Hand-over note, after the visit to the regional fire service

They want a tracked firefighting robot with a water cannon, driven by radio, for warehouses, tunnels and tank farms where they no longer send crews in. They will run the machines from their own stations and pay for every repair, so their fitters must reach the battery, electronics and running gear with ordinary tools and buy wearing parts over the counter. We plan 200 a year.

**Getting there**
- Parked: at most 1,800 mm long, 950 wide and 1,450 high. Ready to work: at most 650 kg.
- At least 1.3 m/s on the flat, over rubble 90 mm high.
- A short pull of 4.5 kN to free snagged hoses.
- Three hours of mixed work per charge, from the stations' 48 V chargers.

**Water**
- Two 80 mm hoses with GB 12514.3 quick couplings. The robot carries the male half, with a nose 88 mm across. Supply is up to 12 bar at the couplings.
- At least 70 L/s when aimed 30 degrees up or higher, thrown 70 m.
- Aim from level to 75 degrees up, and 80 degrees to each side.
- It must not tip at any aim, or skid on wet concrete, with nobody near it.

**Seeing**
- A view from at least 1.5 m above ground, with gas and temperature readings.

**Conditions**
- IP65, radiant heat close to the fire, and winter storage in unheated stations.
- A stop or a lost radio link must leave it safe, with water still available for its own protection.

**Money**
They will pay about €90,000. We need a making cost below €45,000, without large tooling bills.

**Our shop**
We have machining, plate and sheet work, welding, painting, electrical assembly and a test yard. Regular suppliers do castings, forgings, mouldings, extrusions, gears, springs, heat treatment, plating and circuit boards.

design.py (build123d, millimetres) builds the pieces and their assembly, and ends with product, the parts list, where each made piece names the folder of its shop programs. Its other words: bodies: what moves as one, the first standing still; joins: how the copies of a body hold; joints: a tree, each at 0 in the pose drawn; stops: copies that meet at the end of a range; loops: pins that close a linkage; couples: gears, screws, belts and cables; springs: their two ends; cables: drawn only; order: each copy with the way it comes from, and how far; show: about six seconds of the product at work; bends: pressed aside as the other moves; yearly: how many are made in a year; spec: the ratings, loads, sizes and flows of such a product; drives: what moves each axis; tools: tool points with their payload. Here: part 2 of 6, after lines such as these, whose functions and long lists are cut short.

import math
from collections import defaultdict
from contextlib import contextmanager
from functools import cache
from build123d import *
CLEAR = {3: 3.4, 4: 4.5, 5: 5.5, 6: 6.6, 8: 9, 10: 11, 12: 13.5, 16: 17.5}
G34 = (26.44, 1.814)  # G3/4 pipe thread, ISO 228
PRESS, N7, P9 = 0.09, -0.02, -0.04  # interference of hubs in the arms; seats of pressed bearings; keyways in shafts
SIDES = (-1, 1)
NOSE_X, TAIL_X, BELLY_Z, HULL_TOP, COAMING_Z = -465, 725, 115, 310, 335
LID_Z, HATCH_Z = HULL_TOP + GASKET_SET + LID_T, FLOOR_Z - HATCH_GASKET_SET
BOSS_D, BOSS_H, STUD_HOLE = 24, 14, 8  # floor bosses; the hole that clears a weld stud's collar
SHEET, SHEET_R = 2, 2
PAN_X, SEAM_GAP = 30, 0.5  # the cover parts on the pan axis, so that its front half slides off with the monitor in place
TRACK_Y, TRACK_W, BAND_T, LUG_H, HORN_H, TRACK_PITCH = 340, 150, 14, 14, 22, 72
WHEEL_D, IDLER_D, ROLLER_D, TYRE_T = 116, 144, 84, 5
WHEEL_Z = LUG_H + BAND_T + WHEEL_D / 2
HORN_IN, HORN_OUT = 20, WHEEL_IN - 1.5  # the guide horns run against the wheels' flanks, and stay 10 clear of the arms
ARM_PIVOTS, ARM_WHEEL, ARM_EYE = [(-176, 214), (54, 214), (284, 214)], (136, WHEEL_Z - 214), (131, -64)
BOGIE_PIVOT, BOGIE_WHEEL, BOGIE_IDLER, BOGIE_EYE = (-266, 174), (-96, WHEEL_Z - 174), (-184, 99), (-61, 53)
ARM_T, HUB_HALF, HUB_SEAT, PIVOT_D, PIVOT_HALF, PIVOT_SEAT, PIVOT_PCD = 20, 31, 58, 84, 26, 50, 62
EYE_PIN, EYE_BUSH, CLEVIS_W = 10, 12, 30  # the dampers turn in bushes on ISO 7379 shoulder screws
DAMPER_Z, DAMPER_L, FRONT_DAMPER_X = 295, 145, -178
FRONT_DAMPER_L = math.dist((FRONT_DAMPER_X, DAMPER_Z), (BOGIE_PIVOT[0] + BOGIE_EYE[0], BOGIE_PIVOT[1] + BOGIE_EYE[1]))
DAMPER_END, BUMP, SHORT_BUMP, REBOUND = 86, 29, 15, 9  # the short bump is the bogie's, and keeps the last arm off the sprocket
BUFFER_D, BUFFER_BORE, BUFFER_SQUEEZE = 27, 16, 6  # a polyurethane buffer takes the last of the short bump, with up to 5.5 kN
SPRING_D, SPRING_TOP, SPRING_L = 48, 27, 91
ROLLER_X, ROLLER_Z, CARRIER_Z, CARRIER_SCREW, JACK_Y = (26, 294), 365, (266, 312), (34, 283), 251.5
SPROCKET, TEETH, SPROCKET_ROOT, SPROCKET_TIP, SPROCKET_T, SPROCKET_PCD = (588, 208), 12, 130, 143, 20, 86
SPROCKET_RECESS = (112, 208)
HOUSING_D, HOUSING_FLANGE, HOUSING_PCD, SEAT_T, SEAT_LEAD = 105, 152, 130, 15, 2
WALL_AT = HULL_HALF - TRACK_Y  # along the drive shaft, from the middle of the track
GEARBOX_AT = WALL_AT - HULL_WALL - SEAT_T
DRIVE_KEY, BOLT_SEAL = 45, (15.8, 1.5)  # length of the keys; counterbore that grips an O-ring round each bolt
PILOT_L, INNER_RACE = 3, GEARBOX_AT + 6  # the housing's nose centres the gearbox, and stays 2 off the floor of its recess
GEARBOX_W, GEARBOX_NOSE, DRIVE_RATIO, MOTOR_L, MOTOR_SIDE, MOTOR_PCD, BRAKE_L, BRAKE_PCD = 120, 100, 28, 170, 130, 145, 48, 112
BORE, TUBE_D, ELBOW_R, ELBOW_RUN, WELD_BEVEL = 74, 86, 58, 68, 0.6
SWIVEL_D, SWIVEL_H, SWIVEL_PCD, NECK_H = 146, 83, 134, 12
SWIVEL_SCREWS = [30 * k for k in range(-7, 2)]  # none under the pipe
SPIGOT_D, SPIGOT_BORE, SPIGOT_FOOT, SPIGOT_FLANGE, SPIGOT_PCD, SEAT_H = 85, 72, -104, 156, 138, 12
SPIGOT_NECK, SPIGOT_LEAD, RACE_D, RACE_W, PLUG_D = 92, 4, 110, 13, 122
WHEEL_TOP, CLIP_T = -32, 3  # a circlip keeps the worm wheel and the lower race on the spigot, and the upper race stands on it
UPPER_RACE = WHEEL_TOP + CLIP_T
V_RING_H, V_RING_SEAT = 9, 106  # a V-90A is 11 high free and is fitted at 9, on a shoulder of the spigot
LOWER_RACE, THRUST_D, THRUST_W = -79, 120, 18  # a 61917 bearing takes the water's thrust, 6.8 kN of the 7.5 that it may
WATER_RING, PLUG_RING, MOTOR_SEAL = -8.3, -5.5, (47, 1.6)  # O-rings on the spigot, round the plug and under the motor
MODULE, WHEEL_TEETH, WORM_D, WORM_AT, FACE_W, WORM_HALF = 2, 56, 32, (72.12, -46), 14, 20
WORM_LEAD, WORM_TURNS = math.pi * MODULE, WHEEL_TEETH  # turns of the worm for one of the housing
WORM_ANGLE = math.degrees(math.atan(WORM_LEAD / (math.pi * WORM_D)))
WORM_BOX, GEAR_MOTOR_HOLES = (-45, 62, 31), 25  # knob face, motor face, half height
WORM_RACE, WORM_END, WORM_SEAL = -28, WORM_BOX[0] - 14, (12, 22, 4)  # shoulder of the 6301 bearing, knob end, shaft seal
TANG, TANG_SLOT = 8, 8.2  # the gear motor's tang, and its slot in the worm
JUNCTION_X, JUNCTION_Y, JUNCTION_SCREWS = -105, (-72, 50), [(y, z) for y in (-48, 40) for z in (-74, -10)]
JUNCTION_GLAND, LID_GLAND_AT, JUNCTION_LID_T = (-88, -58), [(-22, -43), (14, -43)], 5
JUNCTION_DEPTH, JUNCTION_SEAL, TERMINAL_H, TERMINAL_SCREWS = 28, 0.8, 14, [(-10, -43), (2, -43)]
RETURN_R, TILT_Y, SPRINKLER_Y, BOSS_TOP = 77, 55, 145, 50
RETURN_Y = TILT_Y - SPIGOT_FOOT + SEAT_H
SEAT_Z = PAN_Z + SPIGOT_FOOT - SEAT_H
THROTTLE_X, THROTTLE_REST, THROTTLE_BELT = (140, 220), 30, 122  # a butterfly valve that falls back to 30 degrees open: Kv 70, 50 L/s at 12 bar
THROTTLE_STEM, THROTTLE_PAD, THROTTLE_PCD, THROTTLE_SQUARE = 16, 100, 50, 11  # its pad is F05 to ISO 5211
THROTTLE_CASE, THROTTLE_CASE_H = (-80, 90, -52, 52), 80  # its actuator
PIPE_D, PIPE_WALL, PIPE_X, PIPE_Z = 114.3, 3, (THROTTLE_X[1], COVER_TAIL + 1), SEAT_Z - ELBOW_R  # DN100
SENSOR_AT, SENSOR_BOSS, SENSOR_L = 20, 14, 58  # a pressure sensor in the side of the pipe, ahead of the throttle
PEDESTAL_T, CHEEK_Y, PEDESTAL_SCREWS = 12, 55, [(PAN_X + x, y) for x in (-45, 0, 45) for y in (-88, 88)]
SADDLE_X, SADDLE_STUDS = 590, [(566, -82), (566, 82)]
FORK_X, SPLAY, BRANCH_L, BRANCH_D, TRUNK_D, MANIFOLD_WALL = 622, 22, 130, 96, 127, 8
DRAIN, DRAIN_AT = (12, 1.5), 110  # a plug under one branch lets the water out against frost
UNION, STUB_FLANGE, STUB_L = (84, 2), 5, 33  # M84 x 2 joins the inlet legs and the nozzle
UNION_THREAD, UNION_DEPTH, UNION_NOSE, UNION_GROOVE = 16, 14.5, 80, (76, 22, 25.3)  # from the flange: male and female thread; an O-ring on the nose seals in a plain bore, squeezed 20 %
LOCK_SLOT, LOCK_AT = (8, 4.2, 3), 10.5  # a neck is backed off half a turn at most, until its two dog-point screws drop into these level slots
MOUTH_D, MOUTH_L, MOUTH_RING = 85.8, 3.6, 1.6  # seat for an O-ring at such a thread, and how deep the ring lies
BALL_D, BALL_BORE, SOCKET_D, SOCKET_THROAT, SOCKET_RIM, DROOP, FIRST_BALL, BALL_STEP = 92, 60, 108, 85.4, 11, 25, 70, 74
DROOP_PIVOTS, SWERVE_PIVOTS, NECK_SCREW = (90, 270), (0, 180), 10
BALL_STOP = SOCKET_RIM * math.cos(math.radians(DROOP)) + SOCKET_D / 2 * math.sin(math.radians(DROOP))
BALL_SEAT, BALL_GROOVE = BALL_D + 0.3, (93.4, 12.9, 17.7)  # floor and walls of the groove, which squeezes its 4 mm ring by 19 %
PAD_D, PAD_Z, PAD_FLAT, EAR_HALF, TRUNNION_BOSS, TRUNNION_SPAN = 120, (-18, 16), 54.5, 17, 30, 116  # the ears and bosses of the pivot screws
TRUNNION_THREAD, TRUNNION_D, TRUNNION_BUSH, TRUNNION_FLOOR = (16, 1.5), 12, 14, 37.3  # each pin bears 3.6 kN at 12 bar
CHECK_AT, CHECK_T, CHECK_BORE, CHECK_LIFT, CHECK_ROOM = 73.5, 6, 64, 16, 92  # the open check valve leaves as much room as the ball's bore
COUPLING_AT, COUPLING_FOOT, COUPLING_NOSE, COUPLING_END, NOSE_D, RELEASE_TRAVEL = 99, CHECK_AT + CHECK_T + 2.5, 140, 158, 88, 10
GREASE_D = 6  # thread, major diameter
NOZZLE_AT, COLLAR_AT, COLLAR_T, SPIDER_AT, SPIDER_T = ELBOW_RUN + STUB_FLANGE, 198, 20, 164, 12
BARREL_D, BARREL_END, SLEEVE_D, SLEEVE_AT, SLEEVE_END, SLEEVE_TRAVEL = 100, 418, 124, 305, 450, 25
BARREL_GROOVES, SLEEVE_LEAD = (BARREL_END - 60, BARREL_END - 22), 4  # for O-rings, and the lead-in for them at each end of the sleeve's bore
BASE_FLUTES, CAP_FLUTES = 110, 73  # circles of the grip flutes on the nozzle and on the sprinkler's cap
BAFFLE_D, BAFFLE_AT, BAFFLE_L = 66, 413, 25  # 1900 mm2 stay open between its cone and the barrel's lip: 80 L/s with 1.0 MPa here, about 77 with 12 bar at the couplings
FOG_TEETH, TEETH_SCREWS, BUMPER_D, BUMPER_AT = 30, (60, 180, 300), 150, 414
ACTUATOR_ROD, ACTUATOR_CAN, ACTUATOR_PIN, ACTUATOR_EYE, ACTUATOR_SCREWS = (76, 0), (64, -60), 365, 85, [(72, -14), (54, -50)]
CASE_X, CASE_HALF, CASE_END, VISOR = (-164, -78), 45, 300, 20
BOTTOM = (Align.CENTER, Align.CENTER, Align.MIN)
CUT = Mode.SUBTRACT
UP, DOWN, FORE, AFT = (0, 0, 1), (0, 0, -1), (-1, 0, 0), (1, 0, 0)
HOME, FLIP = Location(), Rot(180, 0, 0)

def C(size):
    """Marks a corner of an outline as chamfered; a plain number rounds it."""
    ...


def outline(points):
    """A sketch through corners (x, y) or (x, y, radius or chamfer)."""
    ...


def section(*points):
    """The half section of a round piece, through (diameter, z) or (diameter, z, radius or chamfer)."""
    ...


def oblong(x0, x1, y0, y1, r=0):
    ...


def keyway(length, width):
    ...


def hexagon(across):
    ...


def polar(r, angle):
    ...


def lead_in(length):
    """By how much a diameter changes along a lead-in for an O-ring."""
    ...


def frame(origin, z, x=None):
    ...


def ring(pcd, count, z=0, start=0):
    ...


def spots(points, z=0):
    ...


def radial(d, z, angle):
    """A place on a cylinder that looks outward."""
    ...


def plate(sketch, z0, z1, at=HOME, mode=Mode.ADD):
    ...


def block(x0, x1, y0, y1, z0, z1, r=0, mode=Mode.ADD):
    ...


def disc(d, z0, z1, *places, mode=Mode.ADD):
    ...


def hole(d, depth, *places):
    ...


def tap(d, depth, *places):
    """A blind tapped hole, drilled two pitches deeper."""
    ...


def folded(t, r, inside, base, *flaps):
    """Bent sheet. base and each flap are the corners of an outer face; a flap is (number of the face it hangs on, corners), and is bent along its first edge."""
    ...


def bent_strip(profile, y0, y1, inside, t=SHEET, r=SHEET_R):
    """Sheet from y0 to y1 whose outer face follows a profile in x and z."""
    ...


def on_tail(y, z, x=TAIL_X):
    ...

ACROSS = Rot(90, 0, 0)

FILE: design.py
def make_damper_body():
    with BuildPart() as body:
        revolve(section((0, -19), (30, -19, C(1)), (30, -DAMPER_END, C(1)), (10.1, -DAMPER_END), (10.1, 6 - DAMPER_END), (22, 6 - DAMPER_END), (22, -24), (0, -24)), Axis.Z)
        plate(outline([(-11, -19), (11, -19), (11, 11, 11), (-11, 11, 11)]), -6.8, 6.8, ACROSS)
        disc(EYE_PIN + 0.03, -7, 7, ACROSS, mode=CUT)
    return body.part


def make_damper_ring():
    with BuildPart() as nut:
        revolve(section((30, 0), (SPRING_D, 0, C(0.5)), (SPRING_D, 7, C(1.5)), (30, 7)), Axis.Z)
        disc(5, 0, 7, *ring(SPRING_D, 6), mode=CUT)
    return nut.part


def damper_rod(length, bump):
    seat, stop, piston = length - SPRING_TOP - SPRING_L, length - DAMPER_END - bump, length - DAMPER_END + 6 + REBOUND
    buffer = [(BUFFER_BORE, seat), (BUFFER_BORE, stop), (10, stop)] if stop > seat + 0.1 else [(10, seat)]
    with BuildPart() as rod:
        revolve(section((0, 20), (20, 20), (20, seat - 4), (SPRING_D, seat - 4, C(1)), (SPRING_D, seat), *buffer, (10, piston), (21.9, piston), (21.9, piston + 6), (0, piston + 6)), Axis.Z)
        plate(outline([(-11, -11, 11), (11, -11, 11), (11, 22), (-11, 22)]), -CLEVIS_W / 2, CLEVIS_W / 2, ACROSS)
        block(-12, 12, -ARM_T / 2 - 0.3, ARM_T / 2 + 0.3, -12, 17, mode=CUT)
        disc(EYE_PIN + 0.03, -CLEVIS_W / 2, CLEVIS_W / 2, ACROSS, mode=CUT)
    return rod.part


def make_damper_buffer():
    high = SPRING_TOP + SPRING_L - DAMPER_END - SHORT_BUMP + BUFFER_SQUEEZE
    return make_fitting([(BUFFER_BORE, 0), (BUFFER_D, 0), (BUFFER_D, high, 2), (BUFFER_BORE, high)])


def make_damper_rod():
    return damper_rod(DAMPER_L, BUMP)


def make_front_damper_rod():
    return damper_rod(FRONT_DAMPER_L, SHORT_BUMP)


def make_rear_damper_rod():
    return damper_rod(DAMPER_L, SHORT_BUMP)


# The wheels that the track runs round, anticlockwise from the sprocket: x, z and radius. Its cord is 40 pitches long.
TRACK_WHEELS = [(*SPROCKET, SPROCKET_ROOT), *[(x, ROLLER_Z, ROLLER_D / 2) for x in ROLLER_X[::-1]], (BOGIE_PIVOT[0] + BOGIE_IDLER[0], BOGIE_PIVOT[1] + BOGIE_IDLER[1], IDLER_D / 2),
                (BOGIE_PIVOT[0] + BOGIE_WHEEL[0], WHEEL_Z, WHEEL_D / 2), (ARM_PIVOTS[-1][0] + ARM_WHEEL[0], WHEEL_Z, WHEEL_D / 2)]
CORD_DEPTH = TEETH * TRACK_PITCH / (2 * math.pi) - SPROCKET_ROOT


def track_line(depth):
    """Arcs and straights of the loop at a depth under its inner face."""
    pairs = list(zip(TRACK_WHEELS, TRACK_WHEELS[1:] + TRACK_WHEELS[:1]))
    leave = [math.degrees(math.atan2(b[1] - a[1], b[0] - a[0]) - math.acos((a[2] - b[2]) / math.dist(a[:2], b[:2]))) for a, b in pairs]
    on = lambda w, angle: Vector(w[:2]) + Vector(polar(w[2] + depth, angle))
    edges = []
    for k, (a, b) in enumerate(pairs):
        start, wrap = leave[k - 1], (leave[k] - leave[k - 1]) % 360
        edges += [Edge.make_three_point_arc(on(a, start), on(a, start + wrap / 2), on(a, start + wrap)), Edge.make_line(on(a, leave[k]), on(b, leave[k]))]
    return edges


@cache
def track_stations(shift):
    """A place at every pitch, on the inner face: x along the track, y outward. A window lies at the sprocket's rearmost point."""
    edges = track_line(CORD_DEPTH)
    total, start = sum(e.length for e in edges), edges[0] @ 0 - Vector(SPROCKET)
    count, places = round(total / TRACK_PITCH), []
    for k in range(count):
        run = (-math.atan2(start.Y, start.X) * start.length + (k + shift) * total / count) % total
        for edge in edges:
            if run <= edge.length:
                places.append(frame(edge @ (run / edge.length), UP, -(edge % (run / edge.length))) * Pos(0, -CORD_DEPTH))
                break
            run -= edge.length
    return places


def make_track():
    w, top = TRACK_W / 2, BAND_T + LUG_H
    ridge = lambda z, high, lean: Pos(lean, 0, z) * outline([(-19, BAND_T - 6), (19, BAND_T - 6), (7, high), (-7, high)])
    lugs = [Solid.make_loft([ridge(s * z, high, lean).outer_wire() for z, high, lean in ((15, top, 5), (48, top, -2), (w - 1, top - 5, -4))], True) for s in SIDES]
    rung = lambda s, y, half, z0, z1: Wire.make_polygon([(-half, y, s * z0), (half, y, s * z0), (half, y, s * z1), (-half, y, s * z1)])
    horns = [Solid.make_loft([rung(s, 4, 13, HORN_IN, HORN_OUT), rung(s, -HORN_H, 7, HORN_IN, HORN_OUT - 2.5)], True) for s in SIDES]
    with BuildPart() as track:
        plate(Face(Wire(track_line(BAND_T)), [Wire(track_line(0))]), -w, w)
        with Locations(*track_stations(0.5)):
            add(lugs + horns)  # each stands on a steel core bar
        with Locations(*[p * Pos(0, 4) for p in track_stations(0)]):
            Box(47, 40, SPROCKET_T + 4, mode=CUT)  # windows for the sprocket's teeth
    return track.part


def make_sprocket():
    step, t = 360 / TEETH, SPROCKET_T / 2
    tooth = [(SPROCKET_ROOT, -8.6, 12), (SPROCKET_TIP, -3.8, 8), (SPROCKET_TIP, 3.8, 8), (SPROCKET_ROOT, 8.6, 12)]
    window = outline([(*polar(r, a), 7) for r, a in ((66, -11), (98, -15), (98, 15), (66, 11))])
    with BuildPart() as sprocket:
        plate(outline([(*polar(r, a + step * k), fillet) for k in range(TEETH) for r, a, fillet in tooth]), -t, t)
        revolve(section(*[(d, z) for d, z in zip(SPROCKET_RECESS + SPROCKET_RECESS[::-1], (t - 4, t - 4, t, t))]), Axis.Z, mode=CUT)
        for k in range(6):
            plate(window, -t, t, Rot(0, 0, 60 * k + 5), CUT)
        hole(60, SPROCKET_T, Pos(0, 0, t))
        hole(CLEAR[8], SPROCKET_T, *ring(SPROCKET_PCD, 6, t, 35))
    return sprocket.part


def make_sprocket_hub():
    face = SPROCKET_T / 2
    with BuildPart() as hub:
        revolve(section((40, -22, C(0.3)), (59.95, -22, C(1)), (59.95, face), (108, face), (108, 27, C(4)), (70, 27), (70, 29, C(1)), (40, 29, C(0.5))), Axis.Z)
        block(0, 23.3, -6, 6, -22, 29, mode=CUT)  # keyway to DIN 6885
        tap(8, 12, *[p * FLIP for p in ring(SPROCKET_PCD, 6, face, 35)])
    return hub.part


def make_end_washer():
    with BuildPart() as washer:
        revolve(section((CLEAR[12], 0), (52, 0), (52, 6, C(1.5)), (CLEAR[12], 6)), Axis.Z)
    return washer.part


OUTER_RACE, DRIVE_KEYS = -56, (2, GEARBOX_AT - 36)  # inner face of the outboard 6209 bearing; middles of the keys
DRIVE_JOURNALS = [(INNER_RACE - 2, INNER_RACE + 19), (OUTER_RACE, -22)]


def make_drive_shaft(grinding=0):
    ((z0, z1), (z2, z3)), end, d, journal, edge = DRIVE_JOURNALS, GEARBOX_AT - 66, 39.94, 45 + grinding, C(1 + grinding / 2)
    with BuildPart() as shaft:
        revolve(section((0, end), (d, end, C(1.5)), (d, z0), (journal, z0, edge), (journal, z1), (54, z1), (54, z2), (journal, z2), (journal, z3 - 2 - 2 * grinding), (44, z3), (d, z3), (d, 27, C(1.5)), (0, 27)), Axis.Z)  # a shallow cone leads the seal on, and leaves the hub its shoulder
        for z in DRIVE_KEYS:
            plate(keyway(DRIVE_KEY, 12), -5, 1, radial(40, z, 0), CUT)  # keyways to DIN 6885
        tap(12, 27, Pos(0, 0, 27))
    return shaft.part


def make_drive_housing():
    d, lip, nose, clip = HOUSING_D - 0.05, OUTER_RACE + 19, GEARBOX_AT - PILOT_L, INNER_RACE - 0.05
    groove = [(85 + N7, clip), (88.5, clip), (88.5, clip - 3.15), (85 + N7, clip - 3.15)]  # to DIN 472
    with BuildPart() as housing:
        revolve(section((85 + N7, nose, C(0.5)), (d, nose, C(1)), (d, -115), (100.3, -115), (100.3, -111), (d, -111), (d, WALL_AT), (HOUSING_FLANGE, WALL_AT), (HOUSING_FLANGE, WALL_AT + 14, C(1)),
                        (HOUSING_D, WALL_AT + 14, 3), (HOUSING_D, -26, C(5)), (62, -26, C(0.5)), (62, lip + 2), (78, lip + 2), (78, lip), (85 + N7, lip), *groove), Axis.Z)
        hole(CLEAR[10], 14, *ring(HOUSING_PCD, 6, WALL_AT + 14))
    return housing.part


INPUT = frame((-GEARBOX_NOSE, 0, -GEARBOX_W / 2), FORE, UP)  # the gearbox's motor face; its own origin is the middle of its mounting face
MOTOR_FLANGE = oblong(-MOTOR_SIDE / 2, MOTOR_SIDE / 2, -MOTOR_SIDE / 2, MOTOR_SIDE / 2, 8)  # 130 frame: pilot 110, shaft 22


def make_gearbox():
    with BuildPart() as case:
        plate(outline([(x, y, C(24)) for x, y in ((-76, -76), (76, -76), (76, 76), (-76, 76))]), -GEARBOX_W, 0)
        plate(oblong(-58, 58, -58, 58, 3), -26, 0, INPUT)
        plate(MOTOR_FLANGE, -18, 0, INPUT)
        disc(60.2, 6 - GEARBOX_W, -6.9, mode=CUT)
        hole(50, 7)
        hole(HOUSING_D, PILOT_L + 2)
        disc(40.2, 29 - GEARBOX_NOSE, -5.9, INPUT, mode=CUT)
        hole(30, 6, INPUT)
        hole(110, 4, INPUT)
        hole(10, 20, *ring(HOUSING_PCD, 6))
        hole(8, 18, *[INPUT * p for p in ring(MOTOR_PCD, 4, 0, 45)])
    return case.part


def make_gearbox_output():
    with BuildPart() as hub:
        revolve(section((40, -7, C(1.5)), (60, -7), (60, 6.2 - GEARBOX_W), (40, 6.2 - GEARBOX_W)), Axis.Z)
        block(0, 23.3, -6, 6, -GEARBOX_W, 0, mode=CUT)
    return hub.part


def make_gearbox_input():
    with BuildPart() as pinion:
        revolve(section((0, 30.2 - GEARBOX_NOSE), (6, 30.2 - GEARBOX_NOSE), (40, 36 - GEARBOX_NOSE), (40, -6), (22.03, -6), (22.03, -50), (0, -50)), Axis.Z)
        block(0, 13.8, -3, 3, -50, 0, mode=CUT)
    return pinion.part


def make_traction_motor():
    with BuildPart() as stator:
        plate(MOTOR_FLANGE, 0, 12)
        disc(MOTOR_SIDE - 2, 12, MOTOR_L)
        disc(109.9, -3.5, 0)
        for z in range(30, MOTOR_L - 20, 16):
            revolve(section((MOTOR_SIDE - 10, z), (MOTOR_SIDE + 2, z), (MOTOR_SIDE + 2, z + 8), (MOTOR_SIDE - 10, z + 8)), Axis.Z, mode=CUT)
        block(-25, 25, 50, 80, MOTOR_L - 70, MOTOR_L - 10, 4)  # terminal box
        disc(22.2, -4, MOTOR_L, mode=CUT)
        disc(71, 25, MOTOR_L - 25, mode=CUT)
        hole(CLEAR[8], 12, *ring(MOTOR_PCD, 4, 12, 45))
        hole(6, 14, *ring(BRAKE_PCD, 3, MOTOR_L, 90))
    return stator.part


def make_traction_rotor():
    with BuildPart() as rotor:
        revolve(section((0, -46), (22, -46, C(1)), (22, 25.2), (70, 25.2), (70, MOTOR_L - 25.2), (22, MOTOR_L - 25.2), (22, MOTOR_L), (19, MOTOR_L), (19, MOTOR_L + 22), (10, MOTOR_L + 22), (10, MOTOR_L + BRAKE_L + 10), (0, MOTOR_L + BRAKE_L + 10)), Axis.Z)
        block(0, 13.5, -3, 3, -42, -10)  # the keys come with the motor
        block(0, 12, -3, 3, MOTOR_L + 2, MOTOR_L + 20)
    return rotor.part


def make_brake():
    with BuildPart() as body:
        revolve(section((98, 0), (128, 0), (128, BRAKE_L, C(2)), (36, BRAKE_L), (36, 9.2), (98, 9.2)), Axis.Z)
        hole(CLEAR[6], BRAKE_L, *ring(BRAKE_PCD, 3, BRAKE_L, 90))
        hole(4, 10, *ring(56, 2, BRAKE_L))
    return body.part


def make_brake_disc():
    with BuildPart() as rotor:
        revolve(section((19.03, 0.1), (96, 0.1), (96, 9.1), (34, 9.1), (34, 20), (19.03, 20)), Axis.Z)
        block(0, 12.3, -3, 3, 0, 20, mode=CUT)
    return rotor.part


def make_encoder():
    with BuildPart() as encoder:
        revolve(section((10.4, 0), (66, 0), (66, 3), (44, 3), (44, 20, 2), (0, 20), (0, 12), (10.4, 12)), Axis.Z)
        hole(CLEAR[4], 3, *ring(56, 2, 3))
    return encoder.part


# ---------------------------------------------------------------- waterway


def pipe_end(place):
    """Bevels a cast pipe's end for the weld; the bevel is also its draft."""
    revolve(place * section((BORE, 0), (TUBE_D + 12, -2 * WELD_BEVEL), (TUBE_D + 12, 2), (BORE, 2)), Axis(place.position, Plane(place).z_dir), mode=CUT)


def elbow_path():
    r = ELBOW_R
    return Wire([Edge.make_three_point_arc((0, 0, 0), (0, r - r * math.sqrt(0.5), r * math.sqrt(0.5)), (0, r, r)), Edge.make_line((0, r, r), (0, ELBOW_RUN, r))])

def return_path():
    r, y = RETURN_R, RETURN_Y
    return Wire([Edge.make_line((0, ELBOW_RUN, 0), (0, y, 0)), Edge.make_three_point_arc((0, y, 0), (-r, y + r, 0), (-2 * r, y, 0))])


def path_ends(path):
    return frame(path @ 0, -(path % 0)), frame(path @ 1, path % 1)


def swept(path, d, mode=Mode.ADD):
    sweep(Face(Wire.make_circle(d / 2, Plane(path @ 0, z_dir=path % 0))), path, mode=mode)


def make_elbow(cored=True):
    with BuildPart() as elbow:
        swept(elbow_path(), TUBE_D)
        if cored:
            swept(elbow_path(), BORE, CUT)
        for end in path_ends(elbow_path()):
            pipe_end(end)
    return elbow.part


def make_return_bend(cored=True):
    with BuildPart() as bend:
        swept(return_path(), TUBE_D)
        with Locations((0, SPRINKLER_Y, 25)):
            Cone(21, 19, BOSS_TOP - 25, align=BOTTOM)  # boss for the sprinkler
        fillet(bend.edges(Select.NEW), 3)
        for end in path_ends(return_path()):
            pipe_end(end)
        if cored:
            swept(return_path(), BORE, CUT)
            hole(G34[0], 25, Pos(0, SPRINKLER_Y, BOSS_TOP))
    return bend.part


BRANCHES = [Rot(0, 0, s * SPLAY) * frame((0, 0, 0), AFT, UP) for s in SIDES]
TRUNK = frame((PIPE_X[1] - FORK_X, 0, 0), AFT, UP)


def manifold_body(wall, mode=Mode.ADD):
    """The Y, or with a wall the room inside it."""
    d, past = TRUNK_D - 2 * wall, 1 if wall else 0
    revolve(TRUNK * section((0, -past), (d, -past), (d, 14, 20), (d - 42, 84 - wall), (0, 84 - wall)), Axis.X, mode=mode)
    disc(BRANCH_D - 2 * wall, 40 + past, BRANCH_L + past, *BRANCHES, mode=mode)


MANIFOLD_ENDS = [(TRUNK * FLIP, TRUNK_D), *[(b * Pos(0, 0, BRANCH_L), BRANCH_D) for b in BRANCHES]]


DRAIN_PORT = BRANCHES[0] * radial(BRANCH_D, DRAIN_AT, 180)


def make_manifold(cored=True):
    with BuildPart() as y:
        manifold_body(0)
        fillet([e for e in y.edges() if e.geom_type not in (GeomType.CIRCLE, GeomType.LINE)], 2)
        if cored:
            manifold_body(MANIFOLD_WALL, CUT)
            hole(DRAIN[0], MANIFOLD_WALL + 2, DRAIN_PORT)
        for end, d in MANIFOLD_ENDS:
            revolve(end * section((d - 2 * MANIFOLD_WALL, 0), (d + 1, -WELD_BEVEL), (d + 1, 2), (d - 2 * MANIFOLD_WALL, 2)), Axis(end.position, Plane(end).z_dir), mode=CUT)
    return y.part


SENSOR_PORT = radial(PIPE_D, SENSOR_AT, 270)


def make_main_pipe():
    with BuildPart() as pipe:
        disc(PIPE_D, 0, PIPE_X[1] - PIPE_X[0])
        disc(PIPE_D - 2 * PIPE_WALL, 0, PIPE_X[1] - PIPE_X[0], mode=CUT)
        hole(16, 2 * PIPE_WALL, SENSOR_PORT)
    return pipe.part


def make_sensor_boss():
    with BuildPart() as boss:
        revolve(section((12, -PIPE_WALL), (15.8, -PIPE_WALL, C(0.5)), (15.8, 0), (25, 0), (25, SENSOR_BOSS, C(0.5)), (12, SENSOR_BOSS)), Axis.Z)
    return boss.part


def make_reducer():
    length = THROTTLE_X[0] - PAN_X - ELBOW_RUN
    with BuildPart() as cone:
        revolve(section((BORE, 0), (TUBE_D, 0), (TUBE_D, 10), (PIPE_D, length - 8), (PIPE_D, length), (PIPE_D - 2 * PIPE_WALL, length), (PIPE_D - 2 * PIPE_WALL, length - 6), (BORE, 10)), Axis.Z)
    return cone.part


THROTTLE_SCREWS = ring(THROTTLE_PCD, 4, THROTTLE_PAD, 45)
THROTTLE_LEAD = frame((THROTTLE_CASE[1], 24, THROTTLE_PAD + 25), AFT)


def make_throttle_valve():
    """x along the pipe, z along the stem; the stem's bushes and seals are left out."""
    half, run = (THROTTLE_X[1] - THROTTLE_X[0]) / 2, frame((0, 0, 0), AFT)
    with BuildPart() as body:
        disc(PIPE_D, -half, half, run)
        disc(THROTTLE_BELT, -22, 22, run)
        disc(34, -72, THROTTLE_PAD)
        disc(65, THROTTLE_PAD - 12, THROTTLE_PAD)
        disc(PIPE_D - 2 * PIPE_WALL, -half, half, run, mode=CUT)
        disc(THROTTLE_STEM + 0.06, -66, THROTTLE_PAD, mode=CUT)
        hole(6, 12, *THROTTLE_SCREWS)
    return body.part


def make_throttle_disc():
    half = THROTTLE_SQUARE / 2
    with BuildPart() as flap:
        revolve(Rot(0, 90, 0) * section((0, -5), (40, -5), (PIPE_D - 2 * PIPE_WALL - 1, -1.5), (PIPE_D - 2 * PIPE_WALL - 1, 1.5), (40, 5), (0, 5)), Axis.X)
        disc(THROTTLE_STEM, -65.9, THROTTLE_PAD - 0.1)
        block(-half, half, -half, half, 0, THROTTLE_PAD + 14, 1)
    return flap.part


def make_throttle_actuator():
    z, top = THROTTLE_PAD, THROTTLE_PAD + THROTTLE_CASE_H
    with BuildPart() as case:
        block(*THROTTLE_CASE, z, top, 12)
        disc(20, 0, 12, THROTTLE_LEAD)
        disc(28.1, z + 1, z + 31, mode=CUT)
        disc(20, z, z + 1, mode=CUT)
        disc(CLEAR[6], 0, THROTTLE_CASE_H, *THROTTLE_SCREWS, mode=CUT)
    return case.part


def make_throttle_hub():
    z, half = THROTTLE_PAD, THROTTLE_SQUARE / 2 + 0.03
    with BuildPart() as hub:
        disc(28, z + 1.1, z + 30.9)
        block(-half, half, -half, half, z, z + 16, mode=CUT)
    return hub.part


LOCK_PLACES = [radial(UNION[0], STUB_FLANGE + LOCK_AT, a) for a in DROOP_PIVOTS]


def make_stub():
    d, z, nose, (floor, z0, z1), (long, wide, deep) = UNION[0], STUB_FLANGE, UNION_NOSE - 0.1, UNION_GROOVE, LOCK_SLOT
    with BuildPart() as stub:
        revolve(section((BORE - 4, 0), (BRANCH_D, 0), (BRANCH_D, z), (d - 3, z), (d - 3, z + 4), (d, z + 4), (d, z + UNION_THREAD, C(1.2)), (nose, z + UNION_THREAD),
                        (nose, z + z0), (floor, z + z0), (floor, z + z1), (nose, z + z1), (nose, STUB_L, C(0.8)), (BORE - 4, STUB_L)), Axis.Z)
        for place in LOCK_PLACES:
            plate(oblong(-long / 2, long / 2, -wide / 2, wide / 2, wide / 2), -deep, 1, place, CUT)
    return stub.part


def union_socket(z, bore):
    """The M84 x 2 socket for a stub, from its floor out to its mouth at z: the bore for the O-ring with its lead-in, a relief and the thread."""
    floor, relief = z + STUB_L - STUB_FLANGE + 1, z + UNION_DEPTH + 4
    return [(bore, floor), (UNION_NOSE, floor), (UNION_NOSE, relief + 2.1), (UNION_NOSE + 2.4, relief), (UNION[0] + 1, relief), (UNION[0] + 1, z + UNION_DEPTH), (UNION[0], z + UNION_DEPTH), (UNION[0], z)]


def sealed_mouth(z):
    """The mouth of an M84 x 2 socket, bored out for an O-ring that lies in the undercut of the male part."""
    return [(MOUTH_D, z, C(0.5)), (MOUTH_D, z - MOUTH_L), (UNION[0], z - MOUTH_L)]


def make_union_seal():
    with BuildPart() as seal:
        disc(UNION[0] - 0.5, 0, 3)
        disc(BORE - 5, 0, 3, mode=CUT)
    return seal.part


def make_spigot_seat():
    with BuildPart() as flange:
        revolve(section((BORE, 0), (SPIGOT_FLANGE, 0, C(1)), (SPIGOT_FLANGE, SEAT_H, C(1)), (BORE, SEAT_H)), Axis.Z)
        hole(6, SEAT_H, *ring(SPIGOT_PCD, 12, SEAT_H, 15))
    return flange.part


def make_pedestal_base():
    with BuildPart() as base:
        block(PAN_X - 62, PAN_X + 66, -106, 106, 0, PEDESTAL_T, 8)
        hole(CLEAR[8], PEDESTAL_T, *spots(PEDESTAL_SCREWS, PEDESTAL_T))
    return base.part


def make_pedestal_cheek():
    high = SEAT_Z - HULL_TOP - PEDESTAL_T
    with BuildPart() as cheek:
        plate(outline([(-56, 0), (56, 0), (38, high), (-38, high)]), -5, 5)
    return cheek.part


def make_saddle():
    with BuildPart() as saddle:
        add(bent_strip([(SADDLE_STUDS[0][0] - 14, LID_Z), (SADDLE_X, LID_Z), (SADDLE_X, PIPE_Z - 16)], -98, 98, (0, 1000), 3, 3))
        hole(PIPE_D + 0.4, 3, on_tail(0, PIPE_Z, SADDLE_X))
        hole(STUD_HOLE, 3, *spots(SADDLE_STUDS, LID_Z + 3))
    return saddle.part


def ball_end(z, pivots):
    """The ball of an inlet swivel, centred at z, with seats for the bushes of its two pivot screws."""
    with Locations((0, 0, z)):
        Sphere(BALL_D / 2, rotation=(0, 0, 45))
    disc(BALL_BORE, z - BALL_D, z + BALL_D, mode=CUT)
    hole(TRUNNION_BUSH, BALL_D / 2 - TRUNNION_FLOOR, *[radial(BALL_D, z, a) for a in pivots])


def ball_socket():
    """The socket round a ball at z = 0, from its throat out to its rim and over the band for the pads. Behind the O-ring's groove its seat follows the ball."""
    (floor, z0, z1), r = BALL_GROOVE, BALL_SEAT / 2
    wrap = math.asin(z0 / r)
    return [(SOCKET_THROAT, z1), (floor, z1), (floor, z0), (BALL_SEAT * math.cos(wrap), z0), (BALL_SEAT, r * math.tan(wrap / 2), r), (BALL_SEAT, PAD_Z[0], C(0.5)), (PAD_D, PAD_Z[0]), (PAD_D, PAD_Z[1]), (SOCKET_D, PAD_Z[1])]


def pad_corners():
    """Seen along the bore, the pads of the pivot screws rise out of the socket along x."""
    half = [polar(SOCKET_D / 2, -36), (TRUNNION_SPAN / 2, -TRUNNION_BOSS / 2 - 0.2), (TRUNNION_SPAN / 2, TRUNNION_BOSS / 2 + 0.2), polar(SOCKET_D / 2, 36)]
    return half + [(-x, -y) for x, y in half]


def socket_ears(pivots):
    """Cuts a socket's band down to two ears, each with a round boss for its pivot screw."""
    turn = Rot(0, 0, pivots[0])
    with BuildSketch(Plane(turn * Pos(0, 0, PAD_Z[0])), mode=Mode.PRIVATE) as waste:
        Circle(PAD_D)
        Circle(SOCKET_D / 2, mode=CUT)
        add(outline(pad_corners()), mode=CUT)
    extrude(waste.sketch, PAD_Z[1] - PAD_Z[0], dir=UP, mode=CUT)
    for a in pivots:
        plate(oblong(-PAD_D, PAD_D, EAR_HALF, PAD_D), PAD_Z[0], -SOCKET_RIM, Rot(0, 0, a), CUT)
        plate(Face(Wire.make_circle(TRUNNION_BOSS), [Wire.make_circle(TRUNNION_BOSS / 2)]), PAD_FLAT, PAD_D, radial(0, 0, a), CUT)
        hole(TRUNNION_THREAD[0], 14, radial(TRUNNION_SPAN, 0, a))


def make_inlet_neck():
    stop = FIRST_BALL - BALL_STOP
    with BuildPart() as neck:
        revolve(section((BRANCH_D, 0, C(1)), (BRANCH_D, stop, C(1)), (72, stop), (72, FIRST_BALL), (BALL_BORE, FIRST_BALL), *union_socket(0, BALL_BORE)), Axis.Z)
        ball_end(FIRST_BALL, DROOP_PIVOTS)
        hole(6, 8, *[radial(BRANCH_D, NECK_SCREW, a) for a in DROOP_PIVOTS])  # two set screws lock it on its stub, with the pivots level
    return neck.part


def make_inlet_knuckle(milled=True):
    stop = BALL_STEP - BALL_STOP
    with BuildPart() as knuckle:
        revolve(section((SOCKET_D, 22, 30), (BRANCH_D - 2, stop), (72, stop), (72, BALL_STEP), (BALL_BORE, BALL_STEP), (BALL_BORE, 39), (SOCKET_THROAT, 23), *ball_socket()), Axis.Z)
        ball_end(BALL_STEP, SWERVE_PIVOTS)
        if milled:
            socket_ears(DROOP_PIVOTS)
    return knuckle.part


def make_inlet_socket(milled=True):
    d, z, floor = UNION[0], COUPLING_AT, CHECK_AT + CHECK_T
    with BuildPart() as socket:
        revolve(section((SOCKET_D, 30, 6), (102, 36), (102, 66), (100, 66), (100, 68), (102, 68), (102, z - 7, C(1.5)), (96, z - 7), (96, z, C(1)), (d, z), (d, floor + 5), (d + 1, floor + 5), (d + 1, floor), (78, floor),
                        (78, CHECK_AT), (74, CHECK_AT), (74, CHECK_AT - 3), (SOCKET_THROAT, CHECK_AT - 4), (SOCKET_THROAT, CHECK_AT - 7), (CHECK_ROOM, CHECK_AT - 9), (CHECK_ROOM, 48), (SOCKET_THROAT, 45), *ball_socket()), Axis.Z)
        if milled:
            socket_ears(SWERVE_PIVOTS)
            hole(5, 3, *[radial(102, 42, a) for a in SWERVE_PIVOTS])  # for a pin spanner
    return socket.part


def make_coupling():
    """Male quick coupling for 80 mm hose, GB 12514.3: nose 88 across. Its foot presses a flat seal on the socket and the check valve."""
    d, z = UNION[0], COUPLING_AT
    with BuildPart() as male:
        revolve(section((70, COUPLING_FOOT), (d, COUPLING_FOOT, C(1.2)), (d, z - 4), (d - 3, z - 4), (d - 3, z), (d, z), (d, COUPLING_NOSE), (NOSE_D, COUPLING_NOSE), (NOSE_D, COUPLING_END, C(1.5)), (74, COUPLING_END, C(1))), Axis.Z)
    return male.part


def make_release_ring():
    """The hose's claws push it back and drop behind the nose; pushed up to the nose, it lifts them out again."""
    bore, z = UNION[0] + 0.3, COUPLING_AT + RELEASE_TRAVEL
    with BuildPart() as sleeve:
        revolve(section((bore, z, C(0.5)), (106, z, 1), (106, z + 5, 1), (NOSE_D, z + 5, 1), (NOSE_D, COUPLING_NOSE, C(0.8)), (bore, COUPLING_NOSE)), Axis.Z)
    return sleeve.part


TRUNNION_SHANK = (BALL_SEAT - TRUNNION_SPAN) / 2 + 0.15


def make_pivot_screw():
    d, pin, tip = TRUNNION_THREAD[0], TRUNNION_D - 0.04, TRUNNION_FLOOR + 0.7 - TRUNNION_SPAN / 2
    with BuildPart() as screw:
        revolve(section((0, tip), (pin, tip, C(0.8)), (pin, TRUNNION_SHANK, 0.5), (d, TRUNNION_SHANK, C(1)), (d, -2.5), (d - 2.3, -2.5), (d - 2.3, 0), (24, 0), (24, 2), (0, 2)), Axis.Z)
        plate(hexagon(19), 2, 8)
    return screw.part


def make_check_seat():
    z, reach = CHECK_AT, CHECK_BORE / 2 + 3
    with BuildPart() as cage:
        revolve(section((CHECK_BORE, z), (77.9, z), (77.9, z + CHECK_T), (CHECK_BORE, z + CHECK_T, 2.5)), Axis.Z)
        block(-reach, reach, -2, 2, z, z + CHECK_T - 3)
        disc(14, z, z + 10)
        disc(6.1, z, z + 10, mode=CUT)
    return cage.part


def make_check_poppet():
    z, d, stop = CHECK_AT, CHECK_BORE + 3, CHECK_AT + 10 + CHECK_LIFT
    with BuildPart() as poppet:
        revolve(section((0, z - 7), (20, z - 7), (d, z - 2), (d, z), (6, z), (6, stop), (11, stop), (11, stop + 3), (0, stop + 3)), Axis.Z)
    return poppet.part


# ---------------------------------------------------------------- monitor: pan and tilt share one swivel, whose housing ends at z = 0

WORM = frame((WORM_AT[0], 0, WORM_AT[1]), (0, 1, 0), AFT)
SWIVEL_GLANDS = [frame((JUNCTION_GLAND[0], JUNCTION_Y[1], JUNCTION_GLAND[1]), (0, 1, 0))]
NIPPLE, GREASE_WAY = Pos(86, 0, WORM_AT[1] + WORM_BOX[2]), (5, 23)  # into the worm's bore


def on_junction(y, z, out=0):
    return frame((JUNCTION_X - out, y, z), FORE, UP)


JUNCTION_BOX, JUNCTION_LID = oblong(-70, -16, -40, 32, 8.5), oblong(-SWIVEL_H + 2, -3, -55, 46, 4)
LID_GLAND_PLACES = [on_junction(y, z, JUNCTION_LID_T) for y, z in LID_GLAND_AT]


def make_swivel_housing():
    (wx, wz), (knob, motor, half), (y0, y1) = WORM_AT, WORM_BOX, JUNCTION_Y
    with BuildPart() as housing:
        for box, z0, z1 in (([(0, y0), (0, y1), (JUNCTION_X, y1, 4), (JUNCTION_X, y0, C(16))], -SWIVEL_H, 0), ([(0, knob), (wx + half, knob, C(6)), (wx + half, motor, 2), (0, motor)], wz - half, wz + half)):
            with BuildSketch(Plane.XY.offset(z0)) as plan:
                Circle(SWIVEL_D / 2)
                add(outline(box))
                fillet([v for v in plan.vertices() if abs(math.hypot(v.X, v.Y) - SWIVEL_D / 2) < 0.01 and abs(v.X) > 20 and abs(v.Y) > 1], 11)
            extrude(amount=z1 - z0)
        revolve(section((0, 0), (PLUG_D + 2, 0), (PLUG_D, -2), (PLUG_D, LOWER_RACE + THRUST_W + 2), (THRUST_D + N7, LOWER_RACE + THRUST_W), (THRUST_D + N7, LOWER_RACE), (0, LOWER_RACE)), Axis.Z, mode=CUT)
        hole(THRUST_D - 9, 1 - LOWER_RACE)
        hole(SPIGOT_NECK + 4, SWIVEL_H)  # a V-ring runs on the foot: it keeps spray out, and lets a weep or spent grease out
        tap(6, 14, *[Pos(*polar(SWIVEL_PCD / 2, a)) for a in SWIVEL_SCREWS])
        disc(38, WORM_RACE, motor, WORM, mode=CUT)
        disc(42, motor - 12, motor, WORM, mode=CUT)  # seat for a 6004 bearing
        disc(37 + N7, WORM_RACE - 12, 0, WORM, mode=CUT)  # seat for a 6301 bearing
        disc(WORM_SEAL[1], knob, 0, WORM, mode=CUT)
        hole(*MOTOR_SEAL, WORM * Pos(0, 0, motor))
        hole(*GREASE_WAY, NIPPLE)
        hole(GREASE_D, 9, NIPPLE)
        disc(46, knob - 30, knob, WORM, mode=CUT)  # spot face under the knob
        tap(5, 12, *[WORM * Pos(x, y, motor) for x in (-GEAR_MOTOR_HOLES, GEAR_MOTOR_HOLES) for y in (-GEAR_MOTOR_HOLES, GEAR_MOTOR_HOLES)])
        plate(JUNCTION_BOX, -JUNCTION_DEPTH, 0, on_junction(0, 0), CUT)
        tap(4, 8, *[on_junction(y, z, -JUNCTION_DEPTH) for y, z in TERMINAL_SCREWS])
        tap(4, 9, *[on_junction(y, z) for y, z in JUNCTION_SCREWS])
        hole(16, 20, *SWIVEL_GLANDS)
    return housing.part


def make_junction_lid():
    with BuildPart() as lid:
        plate(JUNCTION_LID, 0, JUNCTION_LID_T, on_junction(0, 0))
        hole(CLEAR[4], JUNCTION_LID_T, *[on_junction(y, z, JUNCTION_LID_T) for y, z in JUNCTION_SCREWS])
        hole(16, JUNCTION_LID_T, *LID_GLAND_PLACES)
    return lid.part


def make_junction_gasket():
    with BuildPart() as seal:
        plate(JUNCTION_LID, 0, 1, on_junction(0, 0))
        plate(JUNCTION_BOX, 0, 1, on_junction(0, 0), CUT)
        hole(CLEAR[4], 1, *[on_junction(y, z, 1) for y, z in JUNCTION_SCREWS])
    return seal.part


def make_terminal_block():
    with BuildPart() as strip:
        plate(oblong(-63, -29, -32, 24, 2), -JUNCTION_DEPTH, TERMINAL_H - JUNCTION_DEPTH, on_junction(0, 0))
        for z in (-57, -35):
            hole(4, 5, *[on_junction(8 * k - 28, z, TERMINAL_H - JUNCTION_DEPTH) for k in range(7)])
        hole(CLEAR[4], TERMINAL_H, *[on_junction(y, z, TERMINAL_H - JUNCTION_DEPTH) for y, z in TERMINAL_SCREWS])
    return strip.part


def make_spigot():
    z, clip, seat = SPIGOT_FOOT, UPPER_RACE + 0.15, -SWIVEL_H - V_RING_H
    with BuildPart() as spigot:
        revolve(section((SPIGOT_BORE, z + 2.3), (86, z + 2.3), (86, z), (SPIGOT_FLANGE, z), (SPIGOT_FLANGE, z + 10, C(1)), (V_RING_SEAT, z + 10), (V_RING_SEAT, seat), (SPIGOT_NECK, seat, 2), (SPIGOT_NECK, LOWER_RACE), (SPIGOT_D, LOWER_RACE),
                        (SPIGOT_D, WHEEL_TOP), (81.5, WHEEL_TOP), (81.5, clip), (SPIGOT_D, clip), (SPIGOT_D, -1 - SPIGOT_LEAD, 5), (SPIGOT_D - lead_in(SPIGOT_LEAD), -1, 0.5), (SPIGOT_BORE, -1)), Axis.Z)  # groove to DIN 471
        hole(CLEAR[6], 10, *ring(SPIGOT_PCD, 12, z + 10, 15))
        plate(keyway(25, 6), -3.5, 1, radial(SPIGOT_D, WORM_AT[1], 0), CUT)  # keyway
    return spigot.part


def make_swivel_plug():
    """Closes the housing, carries the upper race and the pressure seal, and is welded to an elbow."""
    race, d, skirt = UPPER_RACE + RACE_W, SPIGOT_D + 0.3, PLUG_D - 0.05
    groove = [(skirt, PLUG_RING - 1.7), (118, PLUG_RING - 1.7), (118, PLUG_RING + 1.7), (skirt, PLUG_RING + 1.7)]
    with BuildPart() as plug:
        revolve(section((RACE_D + N7, UPPER_RACE + 0.5, C(0.5)), (skirt, UPPER_RACE + 0.5, C(1.5)), *groove, (skirt, 0), (SWIVEL_D, 0), (SWIVEL_D, 8, C(1)), (TUBE_D, 8), (TUBE_D, NECK_H), (BORE, NECK_H), (BORE, 0), (d, 0),
                        (d, WATER_RING + 2.2), (90.7, WATER_RING + 2.2), (90.7, WATER_RING - 2.2), (d, WATER_RING - 2.2), (d, race + 0.5, C(1)), (104, race + 0.5), (104, race), (RACE_D + N7, race)), Axis.Z)
        hole(CLEAR[6], 8, *[Pos(*polar(SWIVEL_PCD / 2, a), 8) for a in SWIVEL_SCREWS])
    return plug.part


WHEEL_R = MODULE * WHEEL_TEETH / 2 / math.cos(math.radians(WORM_ANGLE))
BACKLASH, WHEEL_BORE = 0.15, SPIGOT_D + 0.1  # it slides over the seat of the upper race
HOB_R = WORM_D / 2 + 1.25 * MODULE


def throat(z):
    """The wheel's teeth wrap round the worm: at z off their middle they stand so much further out."""
    return HOB_R - math.sqrt(HOB_R**2 - z * z)


def wheel_hub():
    z0, z1 = LOWER_RACE + THRUST_W, WHEEL_TOP
    disc(100, z0 + 1, z1 - 1)
    disc(92, z0, z1)
    revolve(section((0, z0), (WHEEL_BORE + 1, z0), (WHEEL_BORE, z0 + 0.5), (WHEEL_BORE, z1 - 0.5), (WHEEL_BORE + 1, z1), (0, z1)), Axis.Z, mode=CUT)


def make_worm_wheel_blank():
    z, half, tip = WORM_AT[1], FACE_W / 2, WHEEL_R + MODULE
    with BuildPart() as blank:
        with BuildSketch(Plane.XZ):
            with BuildLine():
                rim = ThreePointArc(*[(tip + throat(h), z + h) for h in (-half, 0, half)])
                Polyline(rim @ 1, (0, z + half), (0, z - half), rim @ 0)
            make_face()
        revolve(axis=Axis.Z)
        wheel_hub()
    return blank.part


def gear_outline(shift):
    pressure = math.radians(20)
    involute = lambda r: math.tan(a := math.acos(WHEEL_R * math.cos(pressure) / r)) - a
    half = lambda r: math.degrees((math.pi * MODULE / 2 + 2 * shift * math.tan(pressure) - BACKLASH) / 2 / WHEEL_R + involute(WHEEL_R) - involute(r))
    radii, step, edges = [WHEEL_R + shift + k * MODULE for k in (-1.25, 0, 1)], 360 / WHEEL_TEETH, []
    for k in range(WHEEL_TEETH):
        rise, fall = [polar(r, k * step - half(r)) for r in radii], [polar(r, k * step + half(r)) for r in radii[::-1]]
        edges += [Edge.make_three_point_arc(*rise), Edge.make_line(rise[-1], fall[0]), Edge.make_three_point_arc(*fall), Edge.make_line(fall[-1], polar(radii[0], (k + 1) * step - half(radii[0])))]
    return Face(Wire(edges))


def make_worm_wheel():
    twist = math.degrees(math.tan(math.radians(WORM_ANGLE)) / WHEEL_R)
    with BuildPart() as wheel:
        loft([Pos(0, 0, WORM_AT[1] + z) * Rot(0, 0, twist * z) * gear_outline(throat(z)) for z in (-FACE_W / 2, 0, FACE_W / 2)])
        wheel_hub()
        block(0, 45.3, -3, 3, LOWER_RACE, WHEEL_TOP, mode=CUT)  # for a 6 x 6 key, which is all that the spigot's wall has room for
    return wheel.part


WORM_ROOT, WORM_TIP = WORM_D - 2.5 * MODULE, WORM_D + 2 * MODULE
WORM_JOURNALS = [(12, WORM_END, WORM_RACE), (20, WORM_BOX[1] - 12, WORM_BOX[1])]  # for the 6301 bearing with the seal, and for the 6004


def make_worm_blank(grinding=0):
    (d0, z0, z1), (d1, z2, z3) = [(d + grinding, *ends) for d, *ends in WORM_JOURNALS]
    lead = C(0.8 + grinding / 2)
    with BuildPart() as blank:
        revolve(section((0, z0), (d0, z0, lead), (d0, z1), (18, z1), (18, -WORM_HALF), (WORM_TIP, -WORM_HALF, C(5)), (WORM_TIP, WORM_HALF, C(5)), (25, WORM_HALF), (25, z2), (d1, z2), (d1, z3, lead), (0, z3)), Axis.Z)
    return blank.part


def make_worm():
    width = lambda d: WORM_LEAD / 4 + (d - WORM_D) / 2 * math.tan(math.radians(20))
    groove = section(*[(d, s * width(d)) for d, s in ((WORM_ROOT, -1), (WORM_TIP + 1, -1), (WORM_TIP + 1, 1), (WORM_ROOT, 1))])
    turn = Solid.sweep(Rot(0, 0, 180) * groove, Rot(0, 0, 180) * Edge.make_helix(WORM_LEAD, WORM_LEAD, WORM_D / 2), is_frenet=True)
    with BuildPart() as worm:
        add(make_worm_blank())
        for k in range(-4, 4):
            add(Pos(0, 0, k * WORM_LEAD) * turn, mode=CUT)
        block(-11, 11, -TANG_SLOT / 2, TANG_SLOT / 2, WORM_BOX[1] - 10, WORM_BOX[1], mode=CUT)  # slot for the motor's tang
        block(5, 7, -7, 7, WORM_END - 1, WORM_END + 12, mode=CUT)  # flat for the knob's set screw
    return worm.part


def make_knob():
    with BuildPart() as knob:
        revolve(section((12.05, 0), (42, 0, C(1)), (42, 14, 4), (33, 14), (30, 12), (12.05, 12)), Axis.Z)
        hole(5, 16, radial(42, 6, 0))
    return knob.part


def make_gear_motor():
    """Flameproof planetary gear motor in its can; its flange lies on z = 0 and its tang points to -z."""
    half = WORM_BOX[2]
    with BuildPart() as motor:
        block(-half, half, -half, half, 0, 10, 4)
        revolve(section((0, 10), (58, 10), (58, 55), (56, 55), (56, 57), (58, 57), (58, 98), (62, 102), (62, 112), (60, 112), (60, 114), (62, 114), (62, 138, 3), (0, 138)), Axis.Z)
        disc(32, 0, 1, mode=CUT)
        disc(14.2, 0, 20, mode=CUT)
        hole(CLEAR[5], 10, *spots([(x, y) for x in (-GEAR_MOTOR_HOLES, GEAR_MOTOR_HOLES) for y in (-GEAR_MOTOR_HOLES, GEAR_MOTOR_HOLES)], 10))
    return motor.part


def make_gear_motor_shaft():
    with BuildPart() as shaft:
        disc(14, 0.5, 19.9)
        disc(19.6, -9, 0.9)
        for s in SIDES:
            block(-10, 10, *sorted((s * TANG / 2, s * 10)), -9, 0.2, mode=CUT)
    return shaft.part


def make_sprinkler_valve():
    """Straight solenoid valve, G3/4 male below and female above; z = 0 is its seating face."""
    coil = frame((0, 0, 36), AFT, UP)
    with BuildPart() as valve:
        disc(G34[0], -12, 0)
        plate(hexagon(32), 0, 14)
        disc(36, 14, 84)
        disc(46, 0, 38, coil)
        plate(hexagon(36), 38, 52, coil)
        disc(16, 52, 126, coil)
        plate(hexagon(24), 112, 121, coil)
        disc(19, -12, 84, mode=CUT)
        hole(G34[0], 16, Pos(0, 0, 84))
    return valve.part


COIL_ENTRY = frame((-44, 0, 88), FORE)


def make_valve_coil():
    with BuildPart() as coil:
        revolve(section((16, 54), (52, 54, 3), (52, 112, 3), (16, 112)), Axis.Z)
        disc(22, -24, 0, COIL_ENTRY)
        hole(16, 9, COIL_ENTRY)
    return coil.part


def make_sprinkler():
    with BuildPart() as body:
        revolve(section((18, -14), (G34[0], -14, C(1)), (G34[0], -3), (23.5, -3), (23.5, 0), (50, 0, C(2)), (50, 22), (58, 24), (58, 27), (52, 29), (52, 104, C(3)), (30, 104), (30, 118), (13.6, 118), (13.6, 121), (16, 121), (16, 131, C(1)), (0, 131), (0, 114), (18, 114)), Axis.Z)
        hole(3.5, 8, *[radial(30, 111.5, 60 * k) for k in range(6)])  # jets that strike the cap's skirt, 2 L/s in all
    return body.part


def make_sprinkler_cap():
    with BuildPart() as cap:
        revolve(section((16, 0), (44, 0), (62, -8), (68, -8), (68, 14, C(2)), (48, 14), (48, 17, C(1)), (16, 17)), Axis.Z)
        disc(8, 0, 14, *ring(CAP_FLUTES, 8), mode=CUT)
    return cap.part


# ---------------------------------------------------------------- nozzle: z along the jet, x up

BARREL_FOOT, SPIDER_FLOOR = SPIDER_AT + SPIDER_T, SPIDER_AT - 2.3  # an O-ring on the floor presses the spider against the barrel
SPIDER_SEAT = UNION[0] - 1.082 * UNION[1]  # bored with the core of the thread
SLEEVE_BORE = BARREL_D + 0.3
SLEEVE_MOUTH = SLEEVE_BORE + lead_in(SLEEVE_LEAD)  # the ring of teeth goes on from it without a step

def make_nozzle_base():
    z, d = NOZZLE_AT, UNION[0]
    with BuildPart() as base:
        revolve(section((104, z, C(1.5)), (104, 118, C(2)), (92, 118), (92, 136), (112, 140), (112, 168, C(2)), (100, 168), (100, 174), (116, 178), (116, COLLAR_AT, C(1)), *sealed_mouth(COLLAR_AT), (d, BARREL_FOOT + 4), (d + 1, BARREL_FOOT + 4),
                        (d + 1, BARREL_FOOT - 2), (SPIDER_SEAT, BARREL_FOOT - 2), (SPIDER_SEAT, SPIDER_FLOOR), (68, SPIDER_FLOOR), *union_socket(z, 68)), Axis.Z)
        disc(12, z, 120, *ring(BASE_FLUTES, 8), mode=CUT)  # flutes for a hook spanner
    return base.part


def make_barrel():
    d, z, end, od = UNION[0], COLLAR_AT + COLLAR_T, BARREL_END, BARREL_D
    grooves = [p for g in BARREL_GROOVES for p in ((od, g), (od - 4.6, g), (od - 4.6, g + 4), (od, g + 4))]
    with BuildPart() as barrel:
        revolve(section((68, BARREL_FOOT), (d, BARREL_FOOT, C(1.2)), (d, COLLAR_AT - MOUTH_L), (d - 3, COLLAR_AT - MOUTH_L), (d - 3, COLLAR_AT), (d, COLLAR_AT), (d, z), (od, z, C(1)), *grooves, (od, end, C(1.5)), (68, end)), Axis.Z)
    return barrel.part


def make_spider():
    with BuildPart() as spider:
        disc(81.5, 0, SPIDER_T)
        with BuildSketch():
            Circle(34)
            Circle(11, mode=CUT)
            with PolarLocations(20, 3):
                Rectangle(40, 8, mode=CUT)
        extrude(amount=SPIDER_T, mode=CUT)
        hole(10.5, SPIDER_T, Pos(0, 0, SPIDER_T))
    return spider.part


def make_stem():
    with BuildPart() as stem:
        disc(18, BARREL_FOOT, BAFFLE_AT)
        tap(10, 22, Pos(0, 0, BAFFLE_AT), Pos(0, 0, BARREL_FOOT) * FLIP)
    return stem.part


def make_baffle():
    z = BAFFLE_AT
    with BuildPart() as baffle:
        revolve(section((CLEAR[10], z), (18, z), (BAFFLE_D, z + 16), (BAFFLE_D, z + BAFFLE_L, C(1)), (CLEAR[10], z + BAFFLE_L)), Axis.Z)
    return baffle.part


def make_sleeve():
    d, z, bore = SLEEVE_D, SLEEVE_END, SLEEVE_BORE
    with BuildPart() as sleeve:
        revolve(section((bore, SLEEVE_AT + SLEEVE_LEAD, 5), (SLEEVE_MOUTH, SLEEVE_AT, 0.5), (d, SLEEVE_AT, C(5)), (d, BUMPER_AT - 6), (d + 10, BUMPER_AT - 6), (d + 10, BUMPER_AT), (d + 4, BUMPER_AT),
                        (d + 4, z, C(1)), (118, z, C(0.5)), (118, z - 10), (SLEEVE_MOUTH, z - 10, 0.5), (bore, z - 10 - SLEEVE_LEAD, 5)), Axis.Z)
        tap(5, 8.2, radial(d, ACTUATOR_PIN, 0))
        hole(4, 6, *[radial(d + 4, z - 5, a) for a in TEETH_SCREWS])
    return sleeve.part


def make_fog_teeth():
    z, seat = SLEEVE_END, 117.9
    groove = [(seat, z - 7.2), (116, z - 7.2), (116, z - 2.8), (seat, z - 2.8)]  # for three set screws
    with BuildPart() as crown:
        revolve(section((SLEEVE_MOUTH, z - 10), (seat, z - 10, C(0.8)), *groove, (seat, z + 8), (112, z + 8), (SLEEVE_MOUTH, z)), Axis.Z)
        with BuildSketch(Plane.XY.offset(z + 1)):
            with PolarLocations(55, FOG_TEETH):
                Rectangle(16, 6)
        extrude(amount=8, mode=CUT)
    return crown.part


def make_bumper():
    z, d = BUMPER_AT, BUMPER_D
    with BuildPart() as bumper:
        revolve(section((SLEEVE_D + 4, z), (d - 8, z, 2), (d - 8, z + 12), (d - 4, z + 14), (d - 4, z + 24), (d, z + 26), (d, z + 44, 4), (SLEEVE_D + 4, z + 44, 2)), Axis.Z)
    return bumper.part


CASE_IN = CASE_HALF - SHEET
CASE_MID = sum(CASE_X) / 2
CASE_SCREWS = [(CASE_MID + x, COLLAR_AT + COLLAR_T / 2) for x in (-20, 20)]
CAMERA_SCREWS = [(CASE_MID + x, CASE_END - SHEET - 22) for x in (-7, 7)]


def on_case(x, z, s, y=CASE_HALF):
    return frame((x, s * y, z), (0, s, 0))


def make_collar():
    """Clamped between base and barrel; it carries the actuator above and the camera below."""
    z, low = COLLAR_AT, CASE_X[0] + SHEET + 3
    with BuildPart() as collar:
        disc(116, z, z + COLLAR_T)
        plate(outline([(0, -CASE_IN), (0, CASE_IN), (low, CASE_IN, 3), (low, -CASE_IN, 3)]), z, z + COLLAR_T)
        plate(outline([(30, 10), (30, -44), (52, -68, 10), (86, -22, 10), (86, 10, 10)]), z, z + COLLAR_T)
        hole(UNION[0] + 0.4, COLLAR_T, Pos(0, 0, z + COLLAR_T))
        hole(CLEAR[5], COLLAR_T, *spots(ACTUATOR_SCREWS, z + COLLAR_T))
        hole(16, COLLAR_T, Pos(CASE_MID, 0, z + COLLAR_T))
        tap(4, 10, *[on_case(x, h, s, CASE_IN) for x, h in CASE_SCREWS for s in SIDES])
    return collar.part


CAN_ENTRY = Pos(*ACTUATOR_CAN, COLLAR_AT + COLLAR_T) * radial(60, 146, 200)


def make_actuator():
    z = COLLAR_AT + COLLAR_T
    with BuildPart() as case:
        plate(outline([(53, 14, 4), (92, 14, 10), (92, -84, 22), (40, -84, 22), (40, -38), (53, -16)]), z, z + 30)
        revolve(Pos(*ACTUATOR_CAN) * section((0, z + 30), (48, z + 30), (48, z + 95), (44, z + 97), (44, z + 162, 3), (0, z + 162)), Axis((*ACTUATOR_CAN, 0), UP))
        disc(24, z + 30, SLEEVE_AT + 20, Pos(*ACTUATOR_ROD))
        disc(22, -16, 0, CAN_ENTRY)
        hole(16, 9, CAN_ENTRY)
        disc(7, 0, 2.5, *[on_tail(y, z + h, 92) for y in (-4, -56) for h in (7, 23)])  # the screws of its cover
        disc(14.2, z + 34, SLEEVE_AT + 20, Pos(*ACTUATOR_ROD), mode=CUT)
        hole(5, 12, *[p * FLIP for p in spots(ACTUATOR_SCREWS, z)])
    return case.part


def make_actuator_rod():
    with BuildPart() as rod:
        disc(14, COLLAR_AT + COLLAR_T + 35 + SLEEVE_TRAVEL, ACTUATOR_PIN - 8, Pos(*ACTUATOR_ROD))
        block(SLEEVE_D / 2, ACTUATOR_EYE, -8, 8, ACTUATOR_PIN - 10, ACTUATOR_PIN + 10, 2)
        hole(CLEAR[5], 30, radial(2 * ACTUATOR_EYE, ACTUATOR_PIN, 0))
    return rod.part


def make_camera_case():
    (x0, x1), y, z0, z1 = CASE_X, CASE_HALF, COLLAR_AT, CASE_END
    sides = [(0, [(x0, s * y, z0), (x0, s * y, z1), (x1, s * y, z1), (x1, s * y, z0)]) for s in SIDES]
    with BuildPart() as case:
        add(folded(SHEET, SHEET_R, (CASE_MID, 0, z0), [(x0, -y, z0), (x0, y, z0), (x0, y, z1), (x0, -y, z1)], *sides))
        hole(CLEAR[4], SHEET, *[on_case(x, z, s) for x, z in CASE_SCREWS + CAMERA_SCREWS for s in SIDES])
    return case.part
